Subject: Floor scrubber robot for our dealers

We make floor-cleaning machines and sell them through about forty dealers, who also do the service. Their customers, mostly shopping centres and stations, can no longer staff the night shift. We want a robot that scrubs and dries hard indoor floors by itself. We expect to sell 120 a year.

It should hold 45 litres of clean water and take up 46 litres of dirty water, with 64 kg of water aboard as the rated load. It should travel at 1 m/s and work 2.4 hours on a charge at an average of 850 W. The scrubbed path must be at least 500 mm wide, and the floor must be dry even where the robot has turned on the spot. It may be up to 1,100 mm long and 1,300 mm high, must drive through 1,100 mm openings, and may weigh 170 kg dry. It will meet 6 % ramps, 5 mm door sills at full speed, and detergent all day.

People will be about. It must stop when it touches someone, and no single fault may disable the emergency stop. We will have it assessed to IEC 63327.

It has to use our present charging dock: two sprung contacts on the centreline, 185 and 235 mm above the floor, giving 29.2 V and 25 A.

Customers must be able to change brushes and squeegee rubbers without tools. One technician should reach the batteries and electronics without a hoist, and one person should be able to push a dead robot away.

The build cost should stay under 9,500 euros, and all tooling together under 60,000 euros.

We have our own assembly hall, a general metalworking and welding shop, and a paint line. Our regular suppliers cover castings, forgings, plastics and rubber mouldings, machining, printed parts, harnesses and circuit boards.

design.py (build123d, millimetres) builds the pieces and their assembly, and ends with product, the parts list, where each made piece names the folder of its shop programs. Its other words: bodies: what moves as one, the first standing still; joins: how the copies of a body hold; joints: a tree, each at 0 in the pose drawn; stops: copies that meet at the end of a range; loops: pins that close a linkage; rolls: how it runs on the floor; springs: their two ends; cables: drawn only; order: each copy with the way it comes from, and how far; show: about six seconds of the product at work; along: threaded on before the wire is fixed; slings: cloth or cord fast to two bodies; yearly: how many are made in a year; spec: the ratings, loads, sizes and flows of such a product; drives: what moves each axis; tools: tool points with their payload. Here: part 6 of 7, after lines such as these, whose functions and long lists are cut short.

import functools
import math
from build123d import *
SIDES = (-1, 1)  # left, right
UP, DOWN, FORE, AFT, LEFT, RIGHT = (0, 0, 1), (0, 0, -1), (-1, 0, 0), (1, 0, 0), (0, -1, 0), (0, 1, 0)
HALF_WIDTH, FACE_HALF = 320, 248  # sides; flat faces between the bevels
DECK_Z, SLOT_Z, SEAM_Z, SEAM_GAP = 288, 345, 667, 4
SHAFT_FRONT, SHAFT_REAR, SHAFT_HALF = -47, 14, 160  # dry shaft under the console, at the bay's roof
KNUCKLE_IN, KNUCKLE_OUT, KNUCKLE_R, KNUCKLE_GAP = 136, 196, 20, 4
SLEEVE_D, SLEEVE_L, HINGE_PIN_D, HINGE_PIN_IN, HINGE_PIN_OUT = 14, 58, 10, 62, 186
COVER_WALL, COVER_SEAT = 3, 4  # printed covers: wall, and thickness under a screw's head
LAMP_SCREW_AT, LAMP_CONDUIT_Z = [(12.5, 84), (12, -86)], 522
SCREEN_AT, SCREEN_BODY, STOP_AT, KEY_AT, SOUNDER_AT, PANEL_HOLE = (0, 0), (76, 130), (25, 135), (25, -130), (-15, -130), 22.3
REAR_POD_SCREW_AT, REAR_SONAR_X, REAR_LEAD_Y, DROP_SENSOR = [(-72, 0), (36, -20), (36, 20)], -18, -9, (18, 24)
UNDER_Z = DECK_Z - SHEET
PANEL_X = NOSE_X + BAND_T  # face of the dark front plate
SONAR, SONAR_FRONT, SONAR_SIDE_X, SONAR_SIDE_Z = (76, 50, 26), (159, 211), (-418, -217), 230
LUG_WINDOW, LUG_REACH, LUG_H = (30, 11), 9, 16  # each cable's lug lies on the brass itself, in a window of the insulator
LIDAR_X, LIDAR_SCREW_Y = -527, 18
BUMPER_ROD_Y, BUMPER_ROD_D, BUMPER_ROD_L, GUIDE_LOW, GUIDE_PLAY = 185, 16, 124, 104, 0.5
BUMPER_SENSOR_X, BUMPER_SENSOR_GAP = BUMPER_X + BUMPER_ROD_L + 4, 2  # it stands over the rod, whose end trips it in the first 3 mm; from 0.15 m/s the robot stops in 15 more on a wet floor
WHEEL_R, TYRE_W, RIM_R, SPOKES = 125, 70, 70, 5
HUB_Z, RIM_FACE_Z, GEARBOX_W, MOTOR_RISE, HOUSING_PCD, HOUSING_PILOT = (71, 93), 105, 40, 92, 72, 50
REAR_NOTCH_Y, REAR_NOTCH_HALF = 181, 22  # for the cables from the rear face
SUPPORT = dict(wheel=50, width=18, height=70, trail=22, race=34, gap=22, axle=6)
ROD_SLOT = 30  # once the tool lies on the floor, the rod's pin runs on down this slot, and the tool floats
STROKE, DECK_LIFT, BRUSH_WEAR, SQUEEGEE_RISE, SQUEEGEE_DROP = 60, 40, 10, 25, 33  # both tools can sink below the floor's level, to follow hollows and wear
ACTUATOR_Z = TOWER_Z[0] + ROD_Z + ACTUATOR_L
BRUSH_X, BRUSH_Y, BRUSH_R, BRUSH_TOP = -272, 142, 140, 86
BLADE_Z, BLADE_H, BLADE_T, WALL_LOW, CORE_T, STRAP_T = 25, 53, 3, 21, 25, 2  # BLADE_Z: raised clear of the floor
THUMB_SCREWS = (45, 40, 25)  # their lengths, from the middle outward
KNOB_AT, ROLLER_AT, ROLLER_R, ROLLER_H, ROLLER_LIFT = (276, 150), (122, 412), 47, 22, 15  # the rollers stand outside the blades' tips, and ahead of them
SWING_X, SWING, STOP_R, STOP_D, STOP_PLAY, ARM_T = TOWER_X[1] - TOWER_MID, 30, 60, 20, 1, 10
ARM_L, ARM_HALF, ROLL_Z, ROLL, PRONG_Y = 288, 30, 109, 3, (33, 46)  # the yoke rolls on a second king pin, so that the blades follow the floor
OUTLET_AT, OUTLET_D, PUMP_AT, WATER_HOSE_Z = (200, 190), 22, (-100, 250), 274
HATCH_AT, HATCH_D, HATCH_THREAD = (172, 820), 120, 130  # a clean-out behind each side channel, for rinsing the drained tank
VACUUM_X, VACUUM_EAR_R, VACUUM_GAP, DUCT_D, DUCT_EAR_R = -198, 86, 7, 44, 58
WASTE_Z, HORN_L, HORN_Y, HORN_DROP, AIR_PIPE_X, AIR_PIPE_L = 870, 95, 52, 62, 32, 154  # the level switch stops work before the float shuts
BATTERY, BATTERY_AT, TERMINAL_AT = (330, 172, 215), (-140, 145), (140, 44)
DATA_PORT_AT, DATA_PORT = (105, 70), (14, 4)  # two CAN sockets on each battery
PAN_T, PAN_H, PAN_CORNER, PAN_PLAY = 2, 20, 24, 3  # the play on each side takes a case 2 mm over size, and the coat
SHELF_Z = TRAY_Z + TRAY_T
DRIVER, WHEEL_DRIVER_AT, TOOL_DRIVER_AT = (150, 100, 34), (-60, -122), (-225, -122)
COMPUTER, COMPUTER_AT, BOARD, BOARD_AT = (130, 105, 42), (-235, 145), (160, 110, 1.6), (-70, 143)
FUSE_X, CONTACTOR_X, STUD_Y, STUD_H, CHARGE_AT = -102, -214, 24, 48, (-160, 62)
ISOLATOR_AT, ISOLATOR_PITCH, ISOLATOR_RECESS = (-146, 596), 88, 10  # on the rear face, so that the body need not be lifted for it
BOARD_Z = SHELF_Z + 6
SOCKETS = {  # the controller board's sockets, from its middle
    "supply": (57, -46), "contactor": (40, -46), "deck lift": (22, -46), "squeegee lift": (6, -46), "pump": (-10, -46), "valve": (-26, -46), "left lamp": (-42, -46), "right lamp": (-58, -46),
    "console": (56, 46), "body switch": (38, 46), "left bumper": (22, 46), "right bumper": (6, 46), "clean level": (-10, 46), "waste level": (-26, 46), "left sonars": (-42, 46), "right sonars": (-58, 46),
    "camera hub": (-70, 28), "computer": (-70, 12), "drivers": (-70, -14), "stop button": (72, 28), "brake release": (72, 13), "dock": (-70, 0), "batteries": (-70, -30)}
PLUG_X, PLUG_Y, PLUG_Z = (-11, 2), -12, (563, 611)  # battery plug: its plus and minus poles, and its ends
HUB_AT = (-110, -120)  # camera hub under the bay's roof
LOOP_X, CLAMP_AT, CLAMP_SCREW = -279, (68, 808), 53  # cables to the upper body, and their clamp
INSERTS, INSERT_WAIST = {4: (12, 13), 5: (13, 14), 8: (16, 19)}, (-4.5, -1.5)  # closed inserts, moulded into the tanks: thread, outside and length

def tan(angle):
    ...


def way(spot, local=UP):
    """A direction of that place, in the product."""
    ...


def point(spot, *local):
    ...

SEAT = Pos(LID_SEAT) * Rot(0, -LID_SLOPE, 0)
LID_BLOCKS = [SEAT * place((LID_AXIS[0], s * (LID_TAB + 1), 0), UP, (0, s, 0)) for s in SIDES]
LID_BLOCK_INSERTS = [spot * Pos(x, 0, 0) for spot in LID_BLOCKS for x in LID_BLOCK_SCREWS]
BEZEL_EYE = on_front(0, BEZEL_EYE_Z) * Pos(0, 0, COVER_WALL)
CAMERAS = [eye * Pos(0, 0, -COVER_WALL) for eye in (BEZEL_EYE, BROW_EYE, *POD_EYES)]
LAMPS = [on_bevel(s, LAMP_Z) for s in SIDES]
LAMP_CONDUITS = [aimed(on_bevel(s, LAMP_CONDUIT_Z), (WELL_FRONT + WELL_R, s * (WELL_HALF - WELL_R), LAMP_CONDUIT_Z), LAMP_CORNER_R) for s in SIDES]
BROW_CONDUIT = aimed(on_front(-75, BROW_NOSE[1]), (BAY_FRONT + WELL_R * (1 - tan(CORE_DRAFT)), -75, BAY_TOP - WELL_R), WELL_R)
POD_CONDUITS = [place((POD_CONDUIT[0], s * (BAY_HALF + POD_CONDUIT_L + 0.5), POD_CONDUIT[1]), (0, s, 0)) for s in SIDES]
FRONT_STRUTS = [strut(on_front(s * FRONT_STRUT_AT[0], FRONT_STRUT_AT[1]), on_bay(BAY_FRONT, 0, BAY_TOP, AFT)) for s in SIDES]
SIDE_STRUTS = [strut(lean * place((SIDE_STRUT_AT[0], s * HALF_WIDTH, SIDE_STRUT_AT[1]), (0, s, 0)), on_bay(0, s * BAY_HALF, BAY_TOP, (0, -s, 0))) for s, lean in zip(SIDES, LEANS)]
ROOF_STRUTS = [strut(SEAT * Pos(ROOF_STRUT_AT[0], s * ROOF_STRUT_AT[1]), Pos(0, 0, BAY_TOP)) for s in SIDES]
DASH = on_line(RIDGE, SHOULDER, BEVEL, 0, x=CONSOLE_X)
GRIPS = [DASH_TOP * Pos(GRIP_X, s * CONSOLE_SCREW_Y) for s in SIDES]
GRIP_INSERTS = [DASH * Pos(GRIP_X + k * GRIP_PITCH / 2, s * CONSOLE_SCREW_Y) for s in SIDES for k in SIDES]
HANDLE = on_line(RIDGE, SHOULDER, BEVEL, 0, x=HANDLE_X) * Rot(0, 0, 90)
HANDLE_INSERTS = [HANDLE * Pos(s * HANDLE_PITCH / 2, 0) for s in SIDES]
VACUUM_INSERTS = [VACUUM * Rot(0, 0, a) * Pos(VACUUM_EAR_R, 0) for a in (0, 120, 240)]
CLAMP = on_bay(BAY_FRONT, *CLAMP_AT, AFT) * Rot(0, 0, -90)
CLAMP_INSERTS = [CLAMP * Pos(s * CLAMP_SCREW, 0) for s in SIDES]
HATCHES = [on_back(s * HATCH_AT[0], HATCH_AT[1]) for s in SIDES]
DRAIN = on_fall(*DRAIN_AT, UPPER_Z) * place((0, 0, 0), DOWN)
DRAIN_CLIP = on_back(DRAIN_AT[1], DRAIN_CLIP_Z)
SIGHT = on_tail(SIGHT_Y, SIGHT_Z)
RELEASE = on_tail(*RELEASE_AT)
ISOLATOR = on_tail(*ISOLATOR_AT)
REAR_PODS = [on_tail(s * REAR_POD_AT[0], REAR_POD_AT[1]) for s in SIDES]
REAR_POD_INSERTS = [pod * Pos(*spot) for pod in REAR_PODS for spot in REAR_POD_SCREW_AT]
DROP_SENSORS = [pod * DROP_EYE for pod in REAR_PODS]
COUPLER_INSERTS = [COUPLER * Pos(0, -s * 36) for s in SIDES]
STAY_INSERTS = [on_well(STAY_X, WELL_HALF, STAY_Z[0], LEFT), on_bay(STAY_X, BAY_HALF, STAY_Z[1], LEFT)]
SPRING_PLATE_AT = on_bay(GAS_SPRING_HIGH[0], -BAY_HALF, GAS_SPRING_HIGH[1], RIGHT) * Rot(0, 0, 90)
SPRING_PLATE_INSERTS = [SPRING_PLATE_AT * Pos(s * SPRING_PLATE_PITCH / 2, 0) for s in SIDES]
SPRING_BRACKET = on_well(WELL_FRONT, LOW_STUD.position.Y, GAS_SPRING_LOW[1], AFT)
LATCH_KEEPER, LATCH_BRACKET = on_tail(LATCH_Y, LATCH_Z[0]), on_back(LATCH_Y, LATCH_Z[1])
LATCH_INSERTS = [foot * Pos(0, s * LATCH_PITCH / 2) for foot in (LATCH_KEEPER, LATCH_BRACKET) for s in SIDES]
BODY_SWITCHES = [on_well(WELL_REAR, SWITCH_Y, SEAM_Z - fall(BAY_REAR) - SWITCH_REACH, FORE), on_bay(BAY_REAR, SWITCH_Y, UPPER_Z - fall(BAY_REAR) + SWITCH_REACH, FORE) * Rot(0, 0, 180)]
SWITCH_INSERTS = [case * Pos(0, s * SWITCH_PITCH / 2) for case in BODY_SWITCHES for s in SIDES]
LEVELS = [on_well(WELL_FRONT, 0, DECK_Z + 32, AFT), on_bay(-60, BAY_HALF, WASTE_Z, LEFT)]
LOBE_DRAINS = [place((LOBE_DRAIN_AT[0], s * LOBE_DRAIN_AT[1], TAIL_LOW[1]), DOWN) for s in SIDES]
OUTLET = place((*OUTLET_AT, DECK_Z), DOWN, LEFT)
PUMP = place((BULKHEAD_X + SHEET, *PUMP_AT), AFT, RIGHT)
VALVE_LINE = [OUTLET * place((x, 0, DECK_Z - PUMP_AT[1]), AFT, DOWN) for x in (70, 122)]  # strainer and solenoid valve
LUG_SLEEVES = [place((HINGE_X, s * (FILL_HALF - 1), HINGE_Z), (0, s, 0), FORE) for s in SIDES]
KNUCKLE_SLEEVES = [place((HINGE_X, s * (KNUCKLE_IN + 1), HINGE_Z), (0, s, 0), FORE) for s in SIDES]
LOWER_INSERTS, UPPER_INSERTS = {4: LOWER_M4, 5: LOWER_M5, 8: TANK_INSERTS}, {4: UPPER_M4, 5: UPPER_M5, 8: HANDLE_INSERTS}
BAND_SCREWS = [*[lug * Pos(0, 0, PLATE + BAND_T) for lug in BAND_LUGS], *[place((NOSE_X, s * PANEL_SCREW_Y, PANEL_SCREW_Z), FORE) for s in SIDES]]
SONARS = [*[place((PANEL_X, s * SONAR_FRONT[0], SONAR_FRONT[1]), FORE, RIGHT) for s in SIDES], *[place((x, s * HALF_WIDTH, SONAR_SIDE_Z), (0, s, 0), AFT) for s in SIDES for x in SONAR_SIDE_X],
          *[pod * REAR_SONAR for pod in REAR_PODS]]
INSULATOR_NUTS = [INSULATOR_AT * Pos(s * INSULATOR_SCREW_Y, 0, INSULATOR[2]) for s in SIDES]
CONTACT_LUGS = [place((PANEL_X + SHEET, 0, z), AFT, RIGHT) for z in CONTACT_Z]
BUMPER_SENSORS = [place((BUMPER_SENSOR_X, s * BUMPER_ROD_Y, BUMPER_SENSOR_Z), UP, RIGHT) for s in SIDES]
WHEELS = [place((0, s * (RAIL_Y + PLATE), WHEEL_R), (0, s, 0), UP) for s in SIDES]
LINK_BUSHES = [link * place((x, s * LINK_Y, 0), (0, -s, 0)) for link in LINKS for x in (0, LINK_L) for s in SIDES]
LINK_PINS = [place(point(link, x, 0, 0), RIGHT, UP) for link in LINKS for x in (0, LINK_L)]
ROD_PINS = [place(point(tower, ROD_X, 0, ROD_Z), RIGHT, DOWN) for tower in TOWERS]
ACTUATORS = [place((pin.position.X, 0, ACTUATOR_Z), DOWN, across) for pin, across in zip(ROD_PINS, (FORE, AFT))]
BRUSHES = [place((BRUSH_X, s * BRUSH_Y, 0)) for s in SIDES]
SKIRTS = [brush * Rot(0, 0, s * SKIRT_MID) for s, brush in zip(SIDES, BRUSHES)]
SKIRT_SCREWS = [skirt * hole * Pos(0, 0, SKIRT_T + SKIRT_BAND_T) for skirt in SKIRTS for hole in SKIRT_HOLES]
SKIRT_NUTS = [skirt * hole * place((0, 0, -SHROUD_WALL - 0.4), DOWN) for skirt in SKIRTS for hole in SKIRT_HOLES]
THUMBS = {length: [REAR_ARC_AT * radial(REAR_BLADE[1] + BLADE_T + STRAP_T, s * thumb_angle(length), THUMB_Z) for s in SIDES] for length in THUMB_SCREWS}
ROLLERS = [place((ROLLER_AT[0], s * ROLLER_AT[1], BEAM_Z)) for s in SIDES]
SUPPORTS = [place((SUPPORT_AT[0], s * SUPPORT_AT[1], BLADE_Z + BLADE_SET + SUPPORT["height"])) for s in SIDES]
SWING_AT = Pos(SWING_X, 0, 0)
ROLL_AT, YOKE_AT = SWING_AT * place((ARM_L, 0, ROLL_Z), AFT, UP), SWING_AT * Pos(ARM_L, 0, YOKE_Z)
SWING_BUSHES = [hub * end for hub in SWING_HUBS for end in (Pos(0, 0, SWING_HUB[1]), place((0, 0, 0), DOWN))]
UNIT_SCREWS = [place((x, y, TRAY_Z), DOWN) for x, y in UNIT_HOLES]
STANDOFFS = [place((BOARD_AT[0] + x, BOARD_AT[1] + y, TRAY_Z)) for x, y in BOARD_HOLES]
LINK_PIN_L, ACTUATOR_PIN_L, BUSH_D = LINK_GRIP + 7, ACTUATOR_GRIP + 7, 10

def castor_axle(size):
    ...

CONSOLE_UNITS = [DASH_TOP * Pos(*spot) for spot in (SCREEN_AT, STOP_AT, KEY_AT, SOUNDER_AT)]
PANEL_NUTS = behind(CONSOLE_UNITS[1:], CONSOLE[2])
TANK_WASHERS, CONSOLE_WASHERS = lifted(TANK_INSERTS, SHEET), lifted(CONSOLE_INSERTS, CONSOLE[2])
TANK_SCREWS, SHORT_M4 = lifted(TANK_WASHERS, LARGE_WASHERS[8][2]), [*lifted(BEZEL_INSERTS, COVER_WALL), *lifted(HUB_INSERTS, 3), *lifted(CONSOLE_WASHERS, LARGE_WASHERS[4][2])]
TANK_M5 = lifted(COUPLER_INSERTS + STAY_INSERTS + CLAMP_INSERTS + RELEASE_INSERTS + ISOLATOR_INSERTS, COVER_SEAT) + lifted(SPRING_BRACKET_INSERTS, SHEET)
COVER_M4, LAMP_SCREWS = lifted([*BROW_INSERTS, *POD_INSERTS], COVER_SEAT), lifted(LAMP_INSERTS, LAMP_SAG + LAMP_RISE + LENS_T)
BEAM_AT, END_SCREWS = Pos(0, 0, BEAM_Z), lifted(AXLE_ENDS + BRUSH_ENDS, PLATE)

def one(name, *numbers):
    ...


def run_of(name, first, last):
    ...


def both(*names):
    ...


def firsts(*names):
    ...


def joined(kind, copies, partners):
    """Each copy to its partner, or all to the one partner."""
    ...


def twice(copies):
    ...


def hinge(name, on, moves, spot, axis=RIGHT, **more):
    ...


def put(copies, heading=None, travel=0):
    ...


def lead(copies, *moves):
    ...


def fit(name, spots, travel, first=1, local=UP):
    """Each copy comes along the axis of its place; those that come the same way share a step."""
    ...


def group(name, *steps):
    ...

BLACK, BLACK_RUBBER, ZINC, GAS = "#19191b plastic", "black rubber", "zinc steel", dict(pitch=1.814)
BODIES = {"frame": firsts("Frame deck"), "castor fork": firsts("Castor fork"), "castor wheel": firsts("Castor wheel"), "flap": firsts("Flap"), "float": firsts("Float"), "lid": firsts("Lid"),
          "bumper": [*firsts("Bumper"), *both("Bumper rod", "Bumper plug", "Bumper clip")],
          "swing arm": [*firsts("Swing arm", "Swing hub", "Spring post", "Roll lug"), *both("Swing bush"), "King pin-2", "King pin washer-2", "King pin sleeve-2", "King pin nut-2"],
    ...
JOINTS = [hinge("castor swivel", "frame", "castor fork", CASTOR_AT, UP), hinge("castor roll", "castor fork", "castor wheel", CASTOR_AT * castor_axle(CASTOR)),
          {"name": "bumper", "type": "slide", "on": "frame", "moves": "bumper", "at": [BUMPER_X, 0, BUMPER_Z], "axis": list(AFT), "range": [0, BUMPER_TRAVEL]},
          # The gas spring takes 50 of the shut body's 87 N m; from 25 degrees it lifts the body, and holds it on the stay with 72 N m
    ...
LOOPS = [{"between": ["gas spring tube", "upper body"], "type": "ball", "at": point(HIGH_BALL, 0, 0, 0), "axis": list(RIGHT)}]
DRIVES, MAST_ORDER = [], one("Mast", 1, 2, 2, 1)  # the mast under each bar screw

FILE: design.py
for n, (tool, carrier, stroke) in enumerate((("deck", "deck", [0, DECK_LIFT + BRUSH_WEAR]), ("squeegee", "squeegee carrier", [-SQUEEGEE_RISE, SQUEEGEE_DROP]))):
    BODIES[carrier] += [*one("Tower foot", n + 1), *one("Tower cheek", 2 * n + 1, 2 * n + 2), *one("Tower nut", 2 * n + 1, 2 * n + 2), *one("Link pin", 4 * n + 2, 4 * n + 4), *one("Link clip", *[8 * n + k for k in (3, 4, 7, 8)])]
    BODIES[f"{tool} actuator"] = one("Lift actuator", n + 1)
    BODIES[f"{tool} rod"] = one("Lift actuator rod", n + 1)
    BODIES[f"{tool} pin"] = [*one("Actuator pin", n + 3), *one("Actuator clip", 2 * n + 5, 2 * n + 6), *one("Pin spacer", 2 * n + 5, 2 * n + 6)]
    for k, level in enumerate(("lower", "upper"), 2 * n):
        BODIES[f"{tool} {level} link"] = [*one("Link", k + 1), *run_of("Link bush", 4 * k + 1, 4 * k + 4)]
        JOINTS.append(hinge(f"{tool} {level} link", "frame", f"{tool} {level} link", LINK_PINS[2 * k]))
    JOINTS += [hinge(f"{tool} tower", f"{tool} lower link", carrier, LINK_PINS[4 * n + 1]), hinge(f"{tool} actuator eye", "frame", f"{tool} actuator", ACTUATORS[n]),
               {"name": f"{tool} lift", "type": "slide", "on": f"{tool} actuator", "moves": f"{tool} rod", "at": point(ROD_PINS[n], 0, 0, 0), "axis": list(DOWN), "range": stroke,
                "after": {f"{tool} float.slide": 0}},
               {"name": f"{tool} float", "type": "turn-slide", "about": list(RIGHT), "on": carrier, "moves": f"{tool} pin", "at": point(ROD_PINS[n], 0, 0, 0), "axis": list(DOWN), "range": [0, ROD_SLOT],
                "after": {f"{tool} lift": (DECK_LIFT, BLADE_Z)[n]}, "holds_by": "load"}]
    LOOPS += [{"between": [f"{tool} upper link", carrier], "at": point(LINK_PINS[4 * n + 3], 0, 0, 0), "axis": list(RIGHT)},
              {"between": [f"{tool} rod", f"{tool} pin"], "at": point(ROD_PINS[n], 0, 0, 0), "axis": list(RIGHT)}]
    # The tool hangs on the rod's pin at the top of the tower's slots until it lies on the floor; the "brake" is the self-locking screw
    DRIVES.append({"joint": f"{tool} lift", "by": [f"Lift actuator-{n + 1}", f"Lift actuator rod-{n + 1}"], "rated": 500, "peak": 500, "speed": 10, "brake": True})
JOINTS += [hinge("squeegee swing", "squeegee carrier", "swing arm", SWING_AT * BEAM_AT, UP, range=[-SWING, SWING]), hinge("squeegee roll", "swing arm", "squeegee", ROLL_AT, AFT, range=[-ROLL, ROLL])]
for n, side in enumerate(("left", "right"), 1):
    BODIES[f"{side} wheel"] = [*[f"{name}-{n}" for name in ("Wheel gearmotor output", "Bearing spacer", "Axle", "Axle circlip", "Rim", "Tyre", "End washer", "End screw")],
                               *[copy for name in ("Bearing inner ring", "Key") for copy in one(name, 2 * n - 1, 2 * n)]]
    BODIES[f"{side} brush"] = [*[f"{name}-{n}" for name in ("Brush gearmotor shaft", "Brush hub", "Brush cone", "Brush", "Brush steel disc")], f"Key-{n + 4}", f"End screw-{n + 2}",
                               *run_of("Drive pin", 3 * n - 2, 3 * n), *run_of("Hub magnet", 3 * n - 2, 3 * n)]
    BODIES.update({f"{side} roller": one("Guide roller", n), f"{side} support fork": one("Support fork", n), f"{side} support wheel": one("Support wheel", n)})
    JOINTS += [hinge(f"{side} wheel", "frame", f"{side} wheel", WHEELS[n - 1], LEFT), hinge(f"{side} brush", "deck", f"{side} brush", BRUSHES[n - 1] * Pos(0, 0, BRUSH_TOP), UP),
               hinge(f"{side} roller", "squeegee", f"{side} roller", ROLLERS[n - 1] * Pos(0, 0, ROLLER_LIFT), UP), hinge(f"{side} support swivel", "squeegee", f"{side} support fork", SUPPORTS[n - 1], UP),
               hinge(f"{side} support roll", f"{side} support fork", f"{side} support wheel", SUPPORTS[n - 1] * castor_axle(SUPPORT))]
    DRIVES += [{"joint": f"{side} wheel", "by": [f"Wheel gearmotor-{n}", f"Wheel gearmotor output-{n}"], "rated": 17, "peak": 35, "speed": 460, "brake": True},
               {"joint": f"{side} brush", "by": [f"Brush gearmotor-{n}", f"Brush gearmotor shaft-{n}"], "rated": 9, "peak": 20, "speed": 1080}]

# Welds: MIG fillets in steel, TIG in stainless, capacitor discharge for the beam's studs, hot gas and spin welds in polyethylene.
# The tanks' inserts are bolted into the mould; the melt fills their waists and covers them with a closed boss, so that none pierces a wall.
JOINS = [
    *joined("weld", [*firsts("Front plate", "Bulkhead"), *both("Rail", "Front ear", "Rear ear", "Web", "Gusset", "Mast", "Battery pan"), *run_of("Band lug", 1, 4)], "Frame deck-1"),
    *joined("weld", both("Rail", "Front ear"), "Front plate-1"), *joined("weld", both("Rail", "Rear ear"), "Bulkhead-1"), *joined("weld", both("Front ear"), "Castor seat-1"),
    *joined("weld", both("Web", "Gusset", "Bumper lug", "Skid lug", "Switch lug"), both("Rail") * 5), *joined("weld", both("Web", "Switch lug"), both("Front ear", "Web")),

    *joined("press", both("Frame nut", "Insulator stud"), "Front plate-1"), *joined("press", one("Frame nut", 3, 4), "Bulkhead-1"), *joined("press", run_of("Bar nut", 1, 8), MAST_ORDER + twice(both("Battery bar"))),
    *joined("press", firsts("Front deck trim", "Rear deck trim", "Front tray trim", "Rear tray trim", "Cover trim"), [*twice(firsts("Frame deck", "Tray")), "Tray cover-1"]),
    *joined("weld", both("Bumper rod"), "Bumper-1"), *joined("press", both("Bumper plug"), "Bumper-1"), *joined("snap", both("Bumper clip"), both("Bumper rod")),
    *joined("press", both("Sonar"), "Front plate-1"), *joined("press", run_of("Sonar", 3, 6), "Band-1"), *joined("press", one("Sonar", 7, 8) + both("Drop sensor"), both("Rear pod") * 2),
    *joined("press", run_of("Bearing outer ring", 1, 4), twice(both("Bearing housing"))), *joined("press", both("Axle seal"), both("Bearing housing")),
    *joined("press", run_of("Bearing inner ring", 1, 4), twice(both("Axle"))), *joined("press", both("Tyre"), both("Rim")), *joined("snap", both("Axle circlip"), both("Axle")),
    *joined("weld", run_of("Tower cheek", 1, 4), twice(both("Tower foot"))),
    *joined("press", run_of("Link bush", 1, 16), twice(twice(run_of("Link", 1, 4)))), *joined("snap", run_of("Link clip", 1, 16), twice(run_of("Link pin", 1, 8))),
    *joined("snap", run_of("Actuator clip", 1, 8), twice(run_of("Actuator pin", 1, 4))), *joined("snap", run_of("Hinge clip", 1, 4), both("Hinge pin") * 2),
    *[join for n in (1, 2) for join in joined("press", run_of("Drive pin", 3 * n - 2, 3 * n), f"Brush hub-{n}") + joined("glue", run_of("Hub magnet", 3 * n - 2, 3 * n), f"Brush hub-{n}")],
    *joined("magnet", both("Brush steel disc"), one("Hub magnet", 1, 4)),
    *joined("weld", firsts("Swing hub", "Spring post", "Roll lug"), "Swing arm-1"), *joined("weld", ["Stop post-1", "Spring post-2"], "Swing plate-1"),
    ["Swing hub-2", "Yoke-1", "weld"], *joined("press", run_of("Swing bush", 1, 4), twice(both("Swing hub"))),
    *joined("weld", [*firsts("Beam wall", "Suction port"), *both("Support bracket", "Roller post", "Beam stud")], "Beam plate-1"),
    *joined("press", both("Level switch"), firsts("Lower tank", "Upper tank")),
    *joined("weld", [*both("Lamp conduit", "Hinge sleeve", "Drain plug"), *firsts("Filler neck", "Tank outlet", "Sight tube", "Isolator conduit")], "Lower tank-1"),
    *joined("press", firsts("Drain hose", "Inlet elbow", "Inlet hose", "Inlet hose", "Debris basket", "Float screen"), firsts("Drain outlet", "Standpipe", "Inlet elbow", "Basket pipe", "Basket pipe", "Float duct")),
    *joined("weld", both("Pipe peg"), "Basket pipe-1"),
    ["Fill tube-1", "Filler neck-1", "weld"],  # socket-fused all round; the finished tank is leak-tested with air
    *joined("weld", [*both("Pod conduit", "Air pipe", "Front strut", "Side strut", "Roof strut", "Hatch neck", "Pipe peg"), *one("Hinge sleeve", 3, 4), *firsts("Brow conduit", "Standpipe", "Drain outlet")], "Upper tank-1"),
    *joined("glue", both("Lamp strip"), firsts("Left lamp base", "Right lamp base")),
    ["Screen-1", "Console-1", "glue"], ["Console seal-1", "Console-1", "glue"], ["Coupler seal-1", "Hose coupler-1", "glue"], ["Lid gasket-1", "Upper tank-1", "press"], ["Vacuum seal-1", "Vacuum motor-1", "glue"], ["Muffler-1", "Vacuum motor-1", "press"], ["Cage pin-1", "Float duct-1", "glue"],
    *joined("glue", run_of("Bar pad", 1, 4), twice(both("Battery bar"))), *joined("glue", run_of("Pan pad", 1, 8), twice(twice(both("Battery pan")))),
    *joined("press", run_of("Tray nut", 1, 4) + run_of("Standoff", 1, len(STANDOFFS)) + firsts("Tray grommet"), "Tray-1")]


def wheel_steps(n, out):
    inward, inner, outer = [-v for v in out], 2 * n - 1, 2 * n
    return [group(f"hub {n}", put(one("Bearing housing", n)), put(one("Bearing outer ring", inner) + one("Bearing inner ring", inner), inward, 20), put(one("Bearing spacer", n), out, 60),
                  put(one("Bearing outer ring", outer) + one("Bearing inner ring", outer), out, 30), put(one("Axle", n), out, 110), put(one("Axle circlip", n), inward, 50),
                  put(one("Axle seal", n), out, 40), put(one("Key", inner, outer), UP, 60)),
            put([f"@hub {n}"], out, 160), lead(one("Wheel gearmotor", n) + one("Wheel gearmotor output", n), [45 * v for v in inward], (0, 0, -260)),
            put(run_of("Housing screw", 4 * n - 3, 4 * n), out, 140),
            group(f"wheel {n}", put(one("Rim", n)), put(one("Tyre", n), inward, 80)), put([f"@wheel {n}"], out, 90), put(one("End washer", n), out, 50), put(one("End screw", n), out, 60)]


def pin_steps(pin, clip, n, heading):
    """A pin comes from the right, and gets its two clips."""
    return [put(one(pin, n), RIGHT, 125), put(one(clip, 2 * n - 1, 2 * n), heading, 20)]


def tower_steps(n, bolt):
    return [group(f"tower {n}", put(one("Tower foot", n)), put(one("Tower cheek", 2 * n - 1, 2 * n), UP, 20)), put([f"@tower {n}"], UP, 20), put(both(bolt), UP, 120),
            put(one("Tower nut", 2 * n - 1, 2 * n), DOWN, 20)]


def lift_steps(n):
    """Links and actuator go on a tower, on the bench."""
    steps, back = [], (FORE, AFT)[n]
    for k in (2 * n, 2 * n + 1):
        steps += [group(f"link {k + 1}", put(one("Link", k + 1)), *fit("Link bush", LINK_BUSHES[4 * k:4 * k + 4], 20, 4 * k + 1)), put([f"@link {k + 1}"], back, 80), *pin_steps("Link pin", "Link clip", 2 * k + 2, FORE)]
    return steps + [put(one("Lift actuator", n + 1) + one("Lift actuator rod", n + 1), UP, 90), put(one("Pin spacer", 2 * n + 5, 2 * n + 6), [-v for v in back], 40), *pin_steps("Actuator pin", "Actuator clip", n + 3, UP)]


def hanging_steps(n):
    """The links are pinned to the frame's ears, the actuator to the masts."""
    lower = pin_steps("Link pin", "Link clip", 4 * n + 1, FORE)
    if not n:  # past the shroud
        lower[0] = lead(firsts("Link pin"), (0, LINK_PIN_L + 5, 0), (-8, 0, 0), (0, 0, -170))
    return [*lower, *pin_steps("Link pin", "Link clip", 4 * n + 3, FORE),
            put(one("Pin spacer", 2 * n + 1, 2 * n + 2), (FORE, AFT)[n], 50), *pin_steps("Actuator pin", "Actuator clip", n + 1, UP)]


def cover_steps(name, n, heading):
    back = way(CAMERAS[n - 1], DOWN)
    return [group(f"camera {n}", put(one("Camera", n)), put(one("Camera plate", n - 1) if n > 1 else firsts("Bezel plate"), back, 10), put(one("Camera screw", 2 * n - 1, 2 * n), back, 10)),
            group(name.lower(), put(firsts(name)), lead([f"@camera {n}"], [(COVER_WALL + 0.5) * v for v in back], [-60 * v for v in heading]),
                  lead(one("Plate screw", 2 * n - 1, 2 * n), [11 * v for v in back], [-40 * v for v in heading])), put([f"@{name.lower()}"], heading, 80)]


def moulding_steps(tank):
    """The inserts stand in the mould, and the tank's resin is melted over them."""
    held = [f"Insert M{d}-{n}" for d in INSERTS for n in range(1, len(LOWER_INSERTS[d] + UPPER_INSERTS[d]) + 1) if (n > len(LOWER_INSERTS[d])) == (tank == "Upper tank")]
    return [put(held), {"put": firsts(tank), "in_place": "poured"}]


PIN_SHIFT = HINGE_PIN_OUT - KNUCKLE_IN + 2 * KNUCKLE_GAP
KING_PIN_PARTS = "King pin sleeve", "King pin washer", "King pin"
ORDER = [
    # Frame
    group("front plate", put(firsts("Front plate")), put(both("Frame nut"), AFT, 10), put(both("Insulator stud"), FORE, 20)), group("bulkhead", put(firsts("Bulkhead")), put(one("Frame nut", 3, 4) + both("Rear ear"), FORE, 10)),
    *[group(f"mast {n}", put(one("Mast", n)), put(one("Bar nut", n, 5 - n), DOWN, 10)) for n in (1, 2)],
    put(firsts("Frame deck")), put(["@front plate"], DOWN, 160), put(["@bulkhead"], DOWN, 160), put(both("Front ear"), DOWN, 190), put(both("Web", "Gusset"), DOWN, 190), put(firsts("Castor seat"), DOWN, 30),
    put(both("Rail"), DOWN, 220), put(both("Bumper lug", "Switch lug"), DOWN, 60), put(both("Skid lug"), DOWN, 120), put(run_of("Band lug", 1, 4), DOWN, 220), put(["@mast 1"], UP, 30), put(["@mast 2"], UP, 30),
    put(both("Battery pan"), UP, 240), put(firsts("Front deck trim", "Rear deck trim"), UP, 240),
    # Running gear and front
    put(firsts("Lidar"), UP, 240), put(both("Lidar screw"), DOWN, 220), lead(firsts("Insulator"), (14, 0, 0), (0, 0, -190)), *fit("Insulator nut", INSULATOR_NUTS, 20),
    put(both("Docking contact"), FORE, 30), *[lead(one("Contact screw", n, n + 1), (12.5, 0, 0), (0, 0, -160)) for n in (3, 1)],
    *[lead(one(name, n), (12, 0, 0), (0, 0, -160)) for n in (2, 1) for name in ("Cable lug", "Lug washer", "Lug screw")], put(firsts("Castor plate", "Castor fork", "Castor wheel"), DOWN, 40),
    *[lead(one("Castor bolt", n, n + 2), (0, 0, -13), (0, 30 * s, 0), (0, 0, -100)) for n, s in enumerate(SIDES, 1)],
    *wheel_steps(1, LEFT), *wheel_steps(2, RIGHT), put(firsts("Pump"), AFT, 80), put(both("Pump screw"), AFT, 80),
    lead(both("Bumper switch"), (0, 0, 15), (30, 0, 0), (0, 0, -160)), put(both("Bumper washer"), DOWN, 60), put(both("Bumper spring"), DOWN, 60),
    group("bumper", put(firsts("Bumper")), put(both("Bumper rod"), AFT, 30), put(both("Bumper plug"), AFT, 30)), put(["@bumper"], FORE, 220), put(both("Bumper clip"), DOWN, 60),
    *[step for n in (1, 2) for step in (group(f"skid {n}", put(one("Skid", n)), put(one("Skid nut", 2 * n - 1, 2 * n), UP, 30)), put([f"@skid {n}"], DOWN, 130))], put(run_of("Skid nut", 5, 8), UP, 20),
    # Lower tank
    group("lower tank", *moulding_steps("Lower tank"), *fit("Lamp conduit", [conduit[0] for conduit in LAMP_CONDUITS], 240), *fit("Tank outlet", [OUTLET], 110), *fit("Drain plug", LOBE_DRAINS, 20),
          group("filler", put(firsts("Filler neck")), put(firsts("Fill tube"), DOWN, 20)), put(["@filler"], UP, 200),
          *fit("Hinge sleeve", LUG_SLEEVES, 65, local=DOWN), put(firsts("Release lever", "Release switch"), way(RELEASE), 40), put(firsts("Isolator conduit"), AFT, 170), *fit("Isolator", [ISOLATOR], 40),
          *fit("Gas spring bracket", [SPRING_BRACKET], 40), *fit("Tank screw M5", TANK_M5[6:], 40, 7), *fit("Latch keeper", [LATCH_KEEPER], 30), *fit("Latch screw", LATCH_INSERTS[:2], 30),
          *fit("Rear pod", REAR_PODS, 50), *fit("Rear pod screw", REAR_POD_INSERTS, 60), *fit("Sonar", SONARS[6:], 50, 7), *fit("Drop sensor", DROP_SENSORS, 40),
          group("valves", put(firsts("Tank tap")), *fit("Strainer", VALVE_LINE[:1], 20), *fit("Solenoid valve", VALVE_LINE[1:], 20)), put(["@valves"], DOWN, 110),
          *fit("Level switch", LEVELS[:1], 40), *fit("Sight tube", [SIGHT], 40), put(firsts("Filler cap"), UP, 130),
          *fit("Left lamp base", LAMPS[:1], 30), *fit("Right lamp base", LAMPS[1:], 30), *fit("Lamp strip", LAMPS, 30), *fit("Lens", LAMPS, 30), *fit("Lamp screw", LAMP_SCREWS, 30),
          put(firsts("Hose coupler"), AFT, 160), *fit("Tank screw M5", COUPLER_INSERTS, 160), put(firsts("Coupler seal"), UP, 20), put(both("Body pad"), UP, 20), *fit("Body switch", BODY_SWITCHES[:1], 20),
          *fit("Switch screw", SWITCH_INSERTS[:2], 30), *fit("Tank screw M5", STAY_INSERTS[:1], 30, 3), put(firsts("Flap"), FORE, 70), put(both("Flap ring"), FORE, 40),
          *[lead(one("Hinge pin", n), (0, s * (HINGE_PIN_IN - HINGE_PIN_OUT + 3), 0), (30, 0, 0), (0, 0, 50)) for n, s in enumerate(SIDES, 1)], put(both("Hinge clip"), AFT, 30)),
    put(["@lower tank"], UP, 330), put(run_of("Tank washer", 1, 6), DOWN, 290), put(run_of("Tank screw", 1, 6), DOWN, 290),
    # Brush deck
    group("deck", put(firsts("Brush plate")), *tower_steps(1, "Deck bolt"), *lift_steps(0), put(both("Nozzle") + firsts("Hose tee"), UP, 120), put(firsts("Shroud"), DOWN, 30),
          *[put(one("Brush gearmotor", n) + one("Brush gearmotor shaft", n), UP, 90) for n in (1, 2)], put(run_of("Shroud spacer", 1, 8), DOWN, 70),
          put(run_of("Brush motor washer", 1, 8), DOWN, 70), put(run_of("Brush motor screw", 1, 8), DOWN, 70),
          put(one("Key", 5, 6), AFT, 20),
          *[step for n in (1, 2) for step in (group(f"brush hub {n}", put(one("Brush hub", n)), put(run_of("Drive pin", 3 * n - 2, 3 * n) + run_of("Hub magnet", 3 * n - 2, 3 * n), DOWN, 30)), put([f"@brush hub {n}"], DOWN, 50))],
          put(both("Brush cone"), DOWN, 20), put(one("End screw", 3, 4), DOWN, 40), *fit("Skirt", SKIRTS, 170, local=AFT), *fit("Skirt band", SKIRTS, 170, local=AFT), *fit("Skirt screw", SKIRT_SCREWS, 20),
          *fit("Skirt nut", SKIRT_NUTS, 15)),
    lead(["@deck"], (10, 0, 0), (0, 0, -380)), *hanging_steps(0),
    # Squeegee
    group("carrier", put(firsts("Swing plate")), put(["Stop post-1", "Spring post-2"], DOWN, 20), *tower_steps(2, "Squeegee bolt"),
          group("swing arm", put(firsts("Swing arm")), put(firsts("Swing hub", "Spring post", "Roll lug"), UP, 20), *fit("Swing bush", SWING_BUSHES[:2], 20)), put(["@swing arm"], DOWN, 60),
          *[put(firsts(name), DOWN, 90) for name in KING_PIN_PARTS], put(firsts("King pin nut"), UP, 120), put(firsts("Swing spring"), RIGHT, 70), *lift_steps(1)),
    lead(["@carrier"], (5, 0, 0), (0, 0, -113), (30, 0, 0), (0, 0, -290)), *hanging_steps(1),
    group("yoke", put(firsts("Yoke")), put(["Swing hub-2"], UP, 20), *fit("Swing bush", SWING_BUSHES[2:], 20, 3), put(run_of("Pitch screw", 1, 4), UP, 20), put(run_of("Pitch nut", 1, 4), UP, 10)),
    put(["@yoke"], AFT, 60), *[put(one(name, 2), AFT, 90) for name in KING_PIN_PARTS], lead(["King pin nut-2"], (-24.5, 0, 0), (0, 60, 0)),
    group("beam", put(firsts("Beam plate")), put(firsts("Beam wall"), DOWN, 20), put(both("Beam stud"), UP, 20), put(firsts("Suction port") + both("Support bracket", "Roller post"), UP, 20),
          put(firsts("Front blade"), DOWN, 60), put(firsts("Squeegee core"), DOWN, 60), put(firsts("Rear blade"), DOWN, 60), put(firsts("Blade strap"), DOWN, 60),
          *[step for seat, length in zip(("Inner", "Middle", "Outer"), THUMB_SCREWS) for step in fit(f"{seat} thumb screw", THUMBS[length], 60)],
          put(both("Guide roller"), UP, 40), put(both("Roller washer"), UP, 20), put(both("Roller screw"), UP, 20),
          *[step for n in (1, 2) for step in (group(f"support {n}", put([f"{name}-{n}" for name in ("Support stem", "Support fork", "Support wheel")]), put(one("Support nut", n), UP, 20)), put([f"@support {n}"], DOWN, 90))],
          put(one("Support nut", 3, 4), UP, 20)),
    put(["@beam"], AFT, 220), put(both("Star knob"), UP, 30), *[put(one("Brush", n) + one("Brush steel disc", n), DOWN, 60) for n in (1, 2)],
    # Band
    put(firsts("Band"), FORE, 640), *fit("Band screw", BAND_SCREWS, 20), *fit("Sonar", SONARS[:6], 50),
    # Batteries and electronics
    put(run_of("Pan pad", 1, 8), UP, 400), put(both("Battery"), UP, 400), put(firsts("Terminal fuse"), UP, 260),
    *[step for n in (1, 2) for step in (group(f"bar {n}", put(one("Battery bar", n)), put(one("Bar nut", 2 * n + 3, 2 * n + 4) + one("Bar pad", 2 * n - 1, 2 * n), DOWN, 10)), put([f"@bar {n}"], UP, 280))], put(run_of("Bar screw", 1, 4), UP, 280),
    group("gas spring", put(firsts("Gas spring stud", "Gas spring rod", "Gas spring tube", "Ball stud")), *fit("Gas spring plate", [SPRING_PLATE_AT], 20, local=DOWN)),
    lead(["@gas spring"], (0, 14, 0), (0, 0, 200)), lead(firsts("Gas spring nut"), (0, -11, 0), (0, 0, 200)),
    group("tray", put(firsts("Tray")), put(firsts("Tray grommet"), AFT, 10), put(run_of("Tray nut", 1, 4), DOWN, 10), put(run_of("Standoff", 1, len(STANDOFFS)), DOWN, 10), put(firsts("Front tray trim", "Rear tray trim"), DOWN, 10),
          put(firsts("Wheel driver", "Fuse", "Contactor", "Charge guard"), UP, 110), put(firsts("Tool driver"), LEFT, 120), put(firsts("Computer"), RIGHT, 120), put(run_of("Unit screw", 1, len(UNIT_SCREWS)), DOWN, 20),
          put(firsts("Controller board", "Control fuse"), UP, 110), put(run_of("Board screw", 1, len(STANDOFFS)), UP, 110)),
    put(["@tray"], UP, 240), put(run_of("Bar screw", 5, 8), UP, 240), put(firsts("Battery plug"), UP, 240),
    group("cover", put(firsts("Tray cover")), put(firsts("Cover trim"), UP, 10)), put(["@cover"], UP, 240), put(run_of("Cover screw", 1, 4), UP, 140),
    # Upper body
    group("upper body", *moulding_steps("Upper tank"), *fit("Brow conduit", BROW_CONDUIT[:1], 180), *fit("Pod conduit", POD_CONDUITS, 100), put(firsts("Standpipe"), DOWN, 340), put(both("Air pipe"), AFT, 170),
          *[step for seat, struts in (("Front", FRONT_STRUTS), ("Side", SIDE_STRUTS), ("Roof", ROOF_STRUTS)) for step in fit(f"{seat} strut", [tip for tip, _, _ in struts], struts[0][2] + 10)],
          *fit("Drain outlet", [DRAIN], 20), *fit("Hatch neck", HATCHES, 20), lead(firsts("Inlet elbow"), (0, 0, 16), (0, 11 - HATCH_AT[0], 0), (0, 0, -128), way(HATCHES[0], (0, 0, 130))),
          group("basket pipe", put(firsts("Basket pipe")), put(both("Pipe peg"), DOWN, 20)), lead(["@basket pipe"], (0, 0, 20), (-66, 0, 0), (0, 140, 0), (0, 0, 200)), {"put": firsts("Inlet hose"), "in_place": "threaded"},
          lead(firsts("Debris basket"), (-15, 0, 0), (0, 0, 34), (0, 98, 0), (68, 0, 0), (0, 0, 200)), *fit("Hatch cap", HATCHES, 30), *fit("Tank screw M5", STAY_INSERTS[1:], 30, 4),
          *fit("Hinge sleeve", KNUCKLE_SLEEVES, 65, 3, DOWN), {"put": both("Knuckle fill"), "in_place": "poured"}, *fit("Level switch", LEVELS[1:], 40, 2),
          *fit("Cable clamp", [CLAMP], 30), *fit("Tank screw M5", CLAMP_INSERTS, 30, 5),
          group("float", put(firsts("Float duct")), put(firsts("Float"), DOWN, 80), put(firsts("Cage pin"), RIGHT, 70), put(firsts("Float screen"), DOWN, 130)), lead(["@float"], (0, 0, 30), (-9, 0, 0), (0, 0, 330)),
          put(both("Duct screw"), DOWN, 340), group("vacuum", put(firsts("Vacuum motor")), put(firsts("Muffler"), AFT, 30), put(firsts("Vacuum seal"), UP, 20)), put(["@vacuum"], DOWN, 340), put(firsts("Camera hub"), DOWN, 340),
          *cover_steps("Bezel", 1, way(BEZEL_EYE)), *cover_steps("Brow", 2, FORE), *cover_steps("Left pod", 3, LEFT), *cover_steps("Right pod", 4, RIGHT), *fit("Pod screw", COVER_M4, 70), *fit("Panel screw", SHORT_M4[:4], 30),
          *fit("Handle", [HANDLE], 30), *fit("Handle screw", HANDLE_INSERTS, 90),
          *fit("Drain clip", [DRAIN_CLIP], 50), *fit("Drain clip screw", [DRAIN_CLIP], 50), lead(firsts("Drain hose"), (0, 0, -30), (120, 0, 0)), *fit("Body switch magnet", BODY_SWITCHES[1:], 20), *fit("Switch screw", SWITCH_INSERTS[2:], 30, 3),
          *fit("Lid gasket", [SEAT], 60), group("lid", put(firsts("Lid")), put(firsts("Lid rod"), RIGHT, 420), *fit("Lid block", LID_BLOCKS, 90, local=AFT)), put(["@lid"], way(SEAT), 70),
          *fit("Block screw", LID_BLOCK_INSERTS + VACUUM_INSERTS, 50)),
    {**put(["@upper body"], UP, 460), "aside": {f"{name}-{n}": [0, -s * PIN_SHIFT, 0] for name in ("Hinge pin", "Hinge clip") for n, s in enumerate(SIDES, 1)}},
    put(one("Hinge clip", 3, 4), FORE, 50), put(firsts("Latch bracket", "Latch strap"), way(LATCH_BRACKET), 60), *fit("Latch screw", LATCH_INSERTS[2:], 60, 3),
    # The gas spring's plate is screwed on while the body is held open and the spring is at full length
    *[lead(one("Gas spring screw", n), way(spot, (0, 0, 80)), (SHAFT_FRONT + 30 - spot.position.X, 0, 0), (0, 0, 330)) for n, spot in enumerate(SPRING_PLATE_INSERTS, 1)],
    group("console", put(firsts("Console")), put(firsts("Console seal"), way(DASH), 10), put(firsts("Screen", "Stop button", "Key switch", "Sounder"), way(DASH), 60), *fit("Panel nut", PANEL_NUTS, 60)), put(["@console"], way(DASH), 70),
    *fit("Grip", GRIPS, 30), *fit("Grip screw", GRIP_INSERTS, 40), *fit("Console washer", CONSOLE_WASHERS, 30), *fit("Panel screw", SHORT_M4[4:], 30, 5),
    {"put": firsts("Stay"), "in_place": "tied"}]  # its two eyes go under their screws while the body is held open


def cable(d, *path, finish=BLACK_RUBBER):
    """A cable along these corners, each rounded; a body's name holds for the corners after it."""
    body, corners = "frame", []
    for entry in path:
        body = entry if isinstance(entry, str) else body
        corners += [] if isinstance(entry, str) else [(body, Vector(entry))]
    heads = [(b[1] - a[1]).normalized() for a, b in zip(corners, corners[1:])]
    through = [(*corners[0], heads[0])]
    for (body, corner), a, b in zip(corners[1:], heads, heads[1:]):
        setback = BEND_RATIO * d * tan(a.get_angle(b) / 2)
        through += [(body, corner - a * setback, a), (body, corner + b * setback, b)]
    through.append((*corners[-1], heads[-1]))
    return {"d": d, "finish": finish, "through": [[body, [round(v, 1) for v in spot], [round(v, 3) for v in head]] for body, spot, head in through]}


def to_socket(name, x, y, height, pin=0):
    """From a way up through the tray, over the units, down into a plug on the board."""
    plug = BOARD_AT[0] + SOCKETS[name][0] + pin, BOARD_AT[1] + SOCKETS[name][1]
    return (x, y, height), (*plug, height), (*plug, BOARD_Z + 9)


def to_driver(x, y, end_x, height=SHELF_Z + 18):
    return (x, y, height), (end_x, WHEEL_DRIVER_AT[1] + DRIVER[1] / 2, height)


def to_isolator(x, side):
    """Over the wheel driver, through grommet and conduit, to one of the isolator's studs."""
    y = ISOLATOR_AT[0] + 5 * side
    return (x, y, ISOLATOR_WAY_Z), (point(ISOLATOR, 0, 0, ISOLATOR_RECESS)[0], y, ISOLATOR_WAY_Z)


def over_hinge(y):
    """The slack loop from the tray's cover to the bay's front wall."""
    return (-262, y, 700), (-90, y, 700), "upper body", (-90, y, 775), (LOOP_X, y, 775)


BEND_RATIO, RED_RUBBER, HOSE = 3.3, "red rubber", "clear"
ROW_A, ROW_B, ROOF_Z, POLE_Z, STUD_Z = -299, -307, UNDER_Z - 11, DECK_Z + PAN_T + BATTERY[2] + 13, SHELF_Z + 36  # cable ways
POLE_X, POLE_Y = [BATTERY_AT[0] + s * TERMINAL_AT[0] for s in SIDES], BATTERY_AT[1] - TERMINAL_AT[1]
DATA_X, DATA_Y, DATA_Z = [BATTERY_AT[0] + s * DATA_PORT_AT[0] for s in SIDES], BATTERY_AT[1] - DATA_PORT_AT[1], DECK_Z + PAN_T + BATTERY[2] + DATA_PORT[1]
DRIVER_TOP, COMPUTER_Y = SHELF_Z + DRIVER[2], COMPUTER_AT[1] - COMPUTER[1] / 2
DRIVER_Y, ISOLATOR_WAY_Z, REAR_WAY_Z = WHEEL_DRIVER_AT[1] + 20, ISOLATOR_AT[1], UNDER_Z - 7
BROW_WAY = [point(BROW_CONDUIT[0], 0, 0, z) for z in (14, -BROW_CONDUIT[2] - 25)]

# Supply rails
#   Battery, 25.6 V: both batteries in series -> 125 A fuse on the plus post -> battery plug -> 80 A fuse -> isolator on the rear face; 9 mm cables, 16 mm2. With the plug drawn, the tray is dead.
#                    Their protection boards count the charge with their own shunts, and report it with current, cell voltages and temperatures on CAN.
#   Charge, 29.2 V, 25 A: docking contacts -> charge guard (ideal diode and 40 A fuse, so that the bare contacts are dead) -> the fused side of the battery; minus joins at the tool driver.
#                    The guard's output tells the board that the dock's voltage is on the contacts.
#   Power, 25.6 V, 47 A at full rating, 103 A for seconds: contactor -> wheel driver (two gearmotors, 2 x 25 A peak; their brakes and encoders on a 5 mm cable each)
#                                                                    -> tool driver (two brush gearmotors, 2 x 18 A peak; vacuum motor, 17 A).
#   Control, 25.6 V: isolator -> 10 A fuse on the contactor's input stud -> controller board -> power relay, which the key switch closes: with the key off nothing draws current.
#                    Behind it: computer and camera hub (2 A); sonars, drop sensors, level switches, screen, sounder, lamps, the drivers' logic and the stop circuit (1 A);
#                    both stop relays -> two lift bridges (2 A each); pump, valve, precharge, the contactor's coil and the drivers' torque-off inputs (2 A).
#   Logic, 5 V and 3.3 V from the board's converters. The computer feeds the lidar; the hub has its own 24 V lead, and feeds the four cameras (5 V, 1.6 A). CAN joins computer, board, both drivers and the batteries.
#   Stop circuit, two channels: each runs through a contact of the button, of the brake release's switch and of the body switch to a force-guided relay of its own, and the relays' contacts lie in series.
#                    Either channel opens the contactor and stops all drives, and the brakes close; with the brakes lifted by hand the robot cannot start.
#                    The board compares the channels, reads the relays' break contacts and the contactor's mirror contact, and lets them close only after a reset at the screen.
#   Bumper: its two switches lie in series with the wheel driver's forward-enable input, so that a pressed bumper brakes the robot and leaves it free to back off.
#                    It runs at 1 m/s only while lidar and sonars see a clear way, and at 0.15 m/s near anything.
#   Astern: each side's RS-485 line runs on to a rear sonar and a drop sensor. The robot backs at 0.15 m/s, and only while the sonars see nobody and both drop sensors see the floor.
#                    The sounder warns before it starts and while it backs, and calls when it is blocked or full.
#   Cables run in braided sleeves, tied to the frame every 150 mm, and each hose end has a band clip; neither is drawn
CABLES = [
    cable(9, (POLE_X[0], 9 - POLE_Y, POLE_Z), (POLE_X[0], POLE_Y - 9, POLE_Z)),
    cable(9, (PLUG_X[0], 12 - POLE_Y, POLE_Z + 13), (PLUG_X[0], PLUG_Y, POLE_Z + 13), (PLUG_X[0], PLUG_Y, 642), (FUSE_X, STUD_Y, 642), (FUSE_X, STUD_Y, SHELF_Z + STUD_H), finish=RED_RUBBER),
    cable(9, *[(PLUG_X[1], y, z) for y, z in ((POLE_Y - 9, POLE_Z), (PLUG_Y, POLE_Z), (PLUG_Y, 642), (DRIVER_Y, 642), (DRIVER_Y, DRIVER_TOP))]),
    cable(9, (FUSE_X, -STUD_Y - 4, STUD_Z + 6), *to_isolator(FUSE_X, 1), finish=RED_RUBBER),
    cable(9, (CONTACTOR_X + 4, STUD_Y, STUD_Z), (-165, STUD_Y, STUD_Z), *to_isolator(-140, -1), finish=RED_RUBBER),
    cable(8, (CONTACTOR_X, -STUD_Y, SHELF_Z + STUD_H), (CONTACTOR_X, -STUD_Y, 630), (CONTACTOR_X, DRIVER_Y, 630), (CONTACTOR_X, DRIVER_Y, DRIVER_TOP), finish=RED_RUBBER),
    *[cable(d, (TOOL_DRIVER_AT[0] + DRIVER[0] / 2, DRIVER_Y - by, SHELF_Z + 14), (WHEEL_DRIVER_AT[0] - DRIVER[0] / 2, DRIVER_Y - by, SHELF_Z + 14), finish=finish)
      for d, by, finish in ((8, 0, RED_RUBBER), (8, 20, BLACK_RUBBER), (4, 50, BLACK_RUBBER))],
    cable(4, (CONTACTOR_X, STUD_Y, SHELF_Z + STUD_H + 20), *to_socket("supply", CONTACTOR_X, STUD_Y, 640, -2), finish=RED_RUBBER),
    cable(4, (-20, DRIVER_Y, DRIVER_TOP), *to_socket("supply", -20, DRIVER_Y, 633, 2)),
    cable(5, (CONTACTOR_X + 10, 0, SHELF_Z + 58), *to_socket("contactor", CONTACTOR_X + 10, 0, 636)),
    cable(4, (-125, DRIVER_Y, DRIVER_TOP), *to_socket("drivers", -125, DRIVER_Y, 603)),
    cable(5, (COMPUTER_AT[0] + 45, 155, SHELF_Z + COMPUTER[2]), *to_socket("computer", COMPUTER_AT[0] + 45, 155, 612)),
    cable(4, point(BODY_SWITCHES[0], -8, 0, 4), point(BODY_SWITCHES[0], -80, 0, 4), (20, 40, 538), *to_socket("body switch", 20, 40, 604)),
    cable(3, (*CHARGE_AT, SHELF_Z + 27), *to_socket("dock", *CHARGE_AT, 615)),
    cable(4, *[(DATA_X[0], s * DATA_Y, z) for s in SIDES for z in (DATA_Z, DATA_Z + 18)[::-s]]),
    cable(4, (DATA_X[1], DATA_Y, DATA_Z), (DATA_X[1], DATA_Y, 535), (-10, 22, 535), *to_socket("batteries", -10, 22, 593)),
    # Wheels, lifts and water
    *[cable(8, (-41, s * 85, WHEEL_R + MOTOR_RISE), (-70, s * 85, WHEEL_R + MOTOR_RISE), (-70, s * 85, ROOF_Z - 3), (-70, s * 30, ROOF_Z - 3), (-70, s * 30, 360), (x, s * 36, 440), *to_driver(x, s * 36, x))
      for s, x in zip(SIDES, (-38, -26))],
    *[cable(5, (-12, s * 80, 256), (-12, s * 80, ROOF_Z), (-12, s * 34, ROOF_Z), (-12, s * 34, 400), (x, s * 36, 460), *to_driver(x, s * 36, x)) for s, x in zip(SIDES, (-14, 12))],
    cable(5, "deck actuator", (-206, -8, ACTUATOR_Z - 14), "frame", (-206, -8, 420), (-38, -8, 420), *to_socket("deck lift", -38, -8, 606)),
    cable(5, "squeegee actuator", (-174, 8, ACTUATOR_Z - 14), "frame", (-174, 8, 400), (-38, 8, 400), *to_socket("squeegee lift", -38, 8, 598)),
    cable(4, point(PUMP, 110, 0, 33), point(PUMP, 126, 0, 33), (118, 26, ROOF_Z + 3), (20, 26, ROOF_Z + 3), *to_socket("pump", 20, 26, 612)),
    cable(4, point(VALVE_LINE[1], 0, 40, 20), (135, 48, PUMP_AT[1]), (100, 14, ROOF_Z - 3), (20, 14, ROOF_Z - 3), *to_socket("valve", 20, 14, 618)),
    *[cable(7, "deck", (BRUSH_X + 50, s * BRUSH_Y, 230), (-170, s * BRUSH_Y, 230), "frame", (-170, s * 66, 250), (-230, s * 66, ROOF_Z - 5), (ROW_A, s * 66, ROOF_Z - 5), (ROW_A - 3, s * 9 - 11, ROOF_Z - 5),
            *to_driver(ROW_A - 3, s * 9 - 11, -282 + 8 * s)) for s in SIDES],

    # Front and sides
    *[cable(5, point(lug, LUG_REACH, 0, LUG_H), point(lug, LUG_REACH, 0, 38), (-490, y, ROOF_Z), (ROW_B, y, ROOF_Z), *rest, finish=finish)
      for lug, y, rest, finish in ((CONTACT_LUGS[0], -37, to_driver(ROW_B, -37, -298, 562), BLACK_RUBBER),
                                   (CONTACT_LUGS[1], -10, ((ROW_B, -10, STUD_Z), (CHARGE_AT[0] - STUD_Y - 4, CHARGE_AT[1], STUD_Z)), RED_RUBBER))],
    cable(5, (CHARGE_AT[0] + STUD_Y, CHARGE_AT[1] - 4, STUD_Z - 4), (CHARGE_AT[0] + STUD_Y, -STUD_Y, STUD_Z - 4), (FUSE_X - 4, -STUD_Y, STUD_Z - 4), finish=RED_RUBBER),
    cable(4, (LIDAR_X, 0, DECK_Z), (LIDAR_X, 0, ROOF_Z), (-480, 8, ROOF_Z), (ROW_A, 8, ROOF_Z), (ROW_A, 8, 570), (-280, COMPUTER_Y, 570)),
    cable(3, point(LEVELS[0], 0, 0, 10), (ROW_B, 0, DECK_Z + 32), *to_socket("clean level", ROW_B, 0, 624)),
    *[cable(4, point(BUMPER_SENSORS[n], 0, 0, 45), (BUMPER_SENSOR_X, s * BUMPER_ROD_Y, 205), (-520, s * 130, 212), (-520, y, 212),
            (-470, y, ROOF_Z - 7), (ROW_B, y, ROOF_Z - 7), *to_socket(f"{side} bumper", ROW_B, y, z))
      for n, (s, side, y, z) in enumerate(zip(SIDES, ("left", "right"), (16, 23), (628, 632)))],
    *[cable(4, point(SONARS[n], 0, 0, 2.5 - SONAR[2]), (-528, s * SONAR_FRONT[0], SONAR_FRONT[1] + 22), (-528, y, SONAR_FRONT[1] + 22), (-490, y, ROOF_Z), (ROW_A, y, ROOF_Z), *to_socket(f"{side} sonars", ROW_A, y, z))
      for n, (s, side, y, z) in enumerate(zip(SIDES, ("left", "right"), (30, 37), (620, 616)))],
    *[cable(4, (PANEL_X + 23.5, s * 172, 214), (-470, s * 172, 230), (-430, s * 172, SONAR_SIDE_Z), (-430, s * (HALF_WIDTH - 23.5), SONAR_SIDE_Z)) for s in SIDES],
    *[cable(4, *[(x, s * y, SONAR_SIDE_Z) for x, y in ((-404, HALF_WIDTH - 23.5), (-404, 270), (-230, 270), (-230, HALF_WIDTH - 23.5))]) for s in SIDES],
    *[cable(3, point(way_in[0], 0, 0, 3), point(way_in[0], 0, 0, -way_in[2] - 18), (ROW_B - 1, s * 44, LAMP_CONDUIT_Z + 8), *to_socket(f"{side} lamp", ROW_B + 1, s * 44, z))
      for s, side, way_in, z in zip(SIDES, ("left", "right"), LAMP_CONDUITS, (640, 608))],
    # Rear: each side's line goes on to its rear sonar, and from there to the drop sensor
    *[cable(4, point(pod, 17, REAR_LEAD_Y, 17), point(pod, 44, REAR_LEAD_Y, 2.8), point(pod, 102, REAR_LEAD_Y, 2.8), (205, y, REAR_WAY_Z), (100, s * (REAR_NOTCH_Y + 14), REAR_WAY_Z), (10, s * (REAR_NOTCH_Y + 14), REAR_WAY_Z),
            (-45, s * 138, REAR_WAY_Z), (-100, s * 138, REAR_WAY_Z), (-130, s * 190, 240), *[(x, s * y, SONAR_SIDE_Z) for x, y in ((-130, 270), (-204, 270), (-204, HALF_WIDTH - 23.5))])
      for s, pod, y in zip(SIDES, REAR_PODS, (-190, 162))],
    *[cable(3, point(pod, 19, 0, 17), point(sensor, 0, 0, -DROP_SENSOR[1])) for pod, sensor in zip(REAR_PODS, DROP_SENSORS)],
    # Bowden cables from the release lever to the brakes, and the lead of its switch
    *[cable(5, point(RELEASE, 25, 6 * s, 16), point(RELEASE, 153, 6 * s, 16), (150, y, 270), (70, y, 270), (30, y, 266), (30, s * 82, 263), (30, s * 82, 245)) for s, y in zip(SIDES, (2 - REAR_NOTCH_Y, 12 - REAR_NOTCH_Y))],
    cable(4, point(RELEASE, 20, -20, 15), point(RELEASE, 146, -20, 15), (160, -REAR_NOTCH_Y - 6, REAR_WAY_Z), (20, -REAR_NOTCH_Y - 6, REAR_WAY_Z), (20, -30, ROOF_Z), *to_socket("brake release", 20, -30, 626)),
    # Upper body
    cable(4, *to_socket("camera hub", -262, 47, 630)[::-1], *over_hinge(47), (LOOP_X, 47, 848), (LOOP_X, -96, 848), (-200, -105, 939), (HUB_AT[0] - 40, -105, 939)),
    cable(5, *to_socket("stop button", -262, 58, 636)[::-1], *over_hinge(58), (LOOP_X, 58, 838), (-200, STOP_AT[1], 838), (-24, STOP_AT[1], 838), point(CONSOLE_UNITS[1], 0, 0, -67), point(CONSOLE_UNITS[1], 0, 0, -45)),
    cable(7, (-250, DRIVER_Y, DRIVER_TOP), (-250, DRIVER_Y, 612), (-262, 34, 612), *over_hinge(34), (LOOP_X, 34, 840), (VACUUM_X - 45, 16, 840)),
    cable(5, (-262, 102, SHELF_Z + COMPUTER[2]), *over_hinge(102), (LOOP_X, 102, 860), (LOOP_X, -105, 860), (-200, -105, 946), (HUB_AT[0] - 40, -105, 946)),
    cable(6, *to_socket("console", -262, 86, 644)[::-1], *over_hinge(86), (LOOP_X, 86, 850), (-200, 110, 850), (-10, 110, 850), (-10, 110, 975), (-10, 30, 1030), point(CONSOLE_UNITS[0], 0, 30, -20)),
    cable(3, *to_socket("waste level", -262, 70, 624)[::-1], *over_hinge(70), (LOOP_X, 70, 826), (-250, 70, 826), (-200, 150, 826), (-60, 150, WASTE_Z), point(LEVELS[1], 0, 0, 10)),
    cable(4, "upper body", point(CONSOLE_UNITS[0], 25, -50, -20), point(CONSOLE_UNITS[0], 25, -50, -60), point(CONSOLE_UNITS[2], 0, 0, -60), point(CONSOLE_UNITS[2], 0, 0, -45)),
    cable(3, *to_socket("console", -262, 77, 639, 7)[::-1], *over_hinge(77), (LOOP_X, 77, 857), (-200, 104, 857), (-20, 104, 857), (-20, 104, 975), (-20, SOUNDER_AT[1], 1030),
          point(CONSOLE_UNITS[3], 0, 0, -40), point(CONSOLE_UNITS[3], 0, 0, -28)),
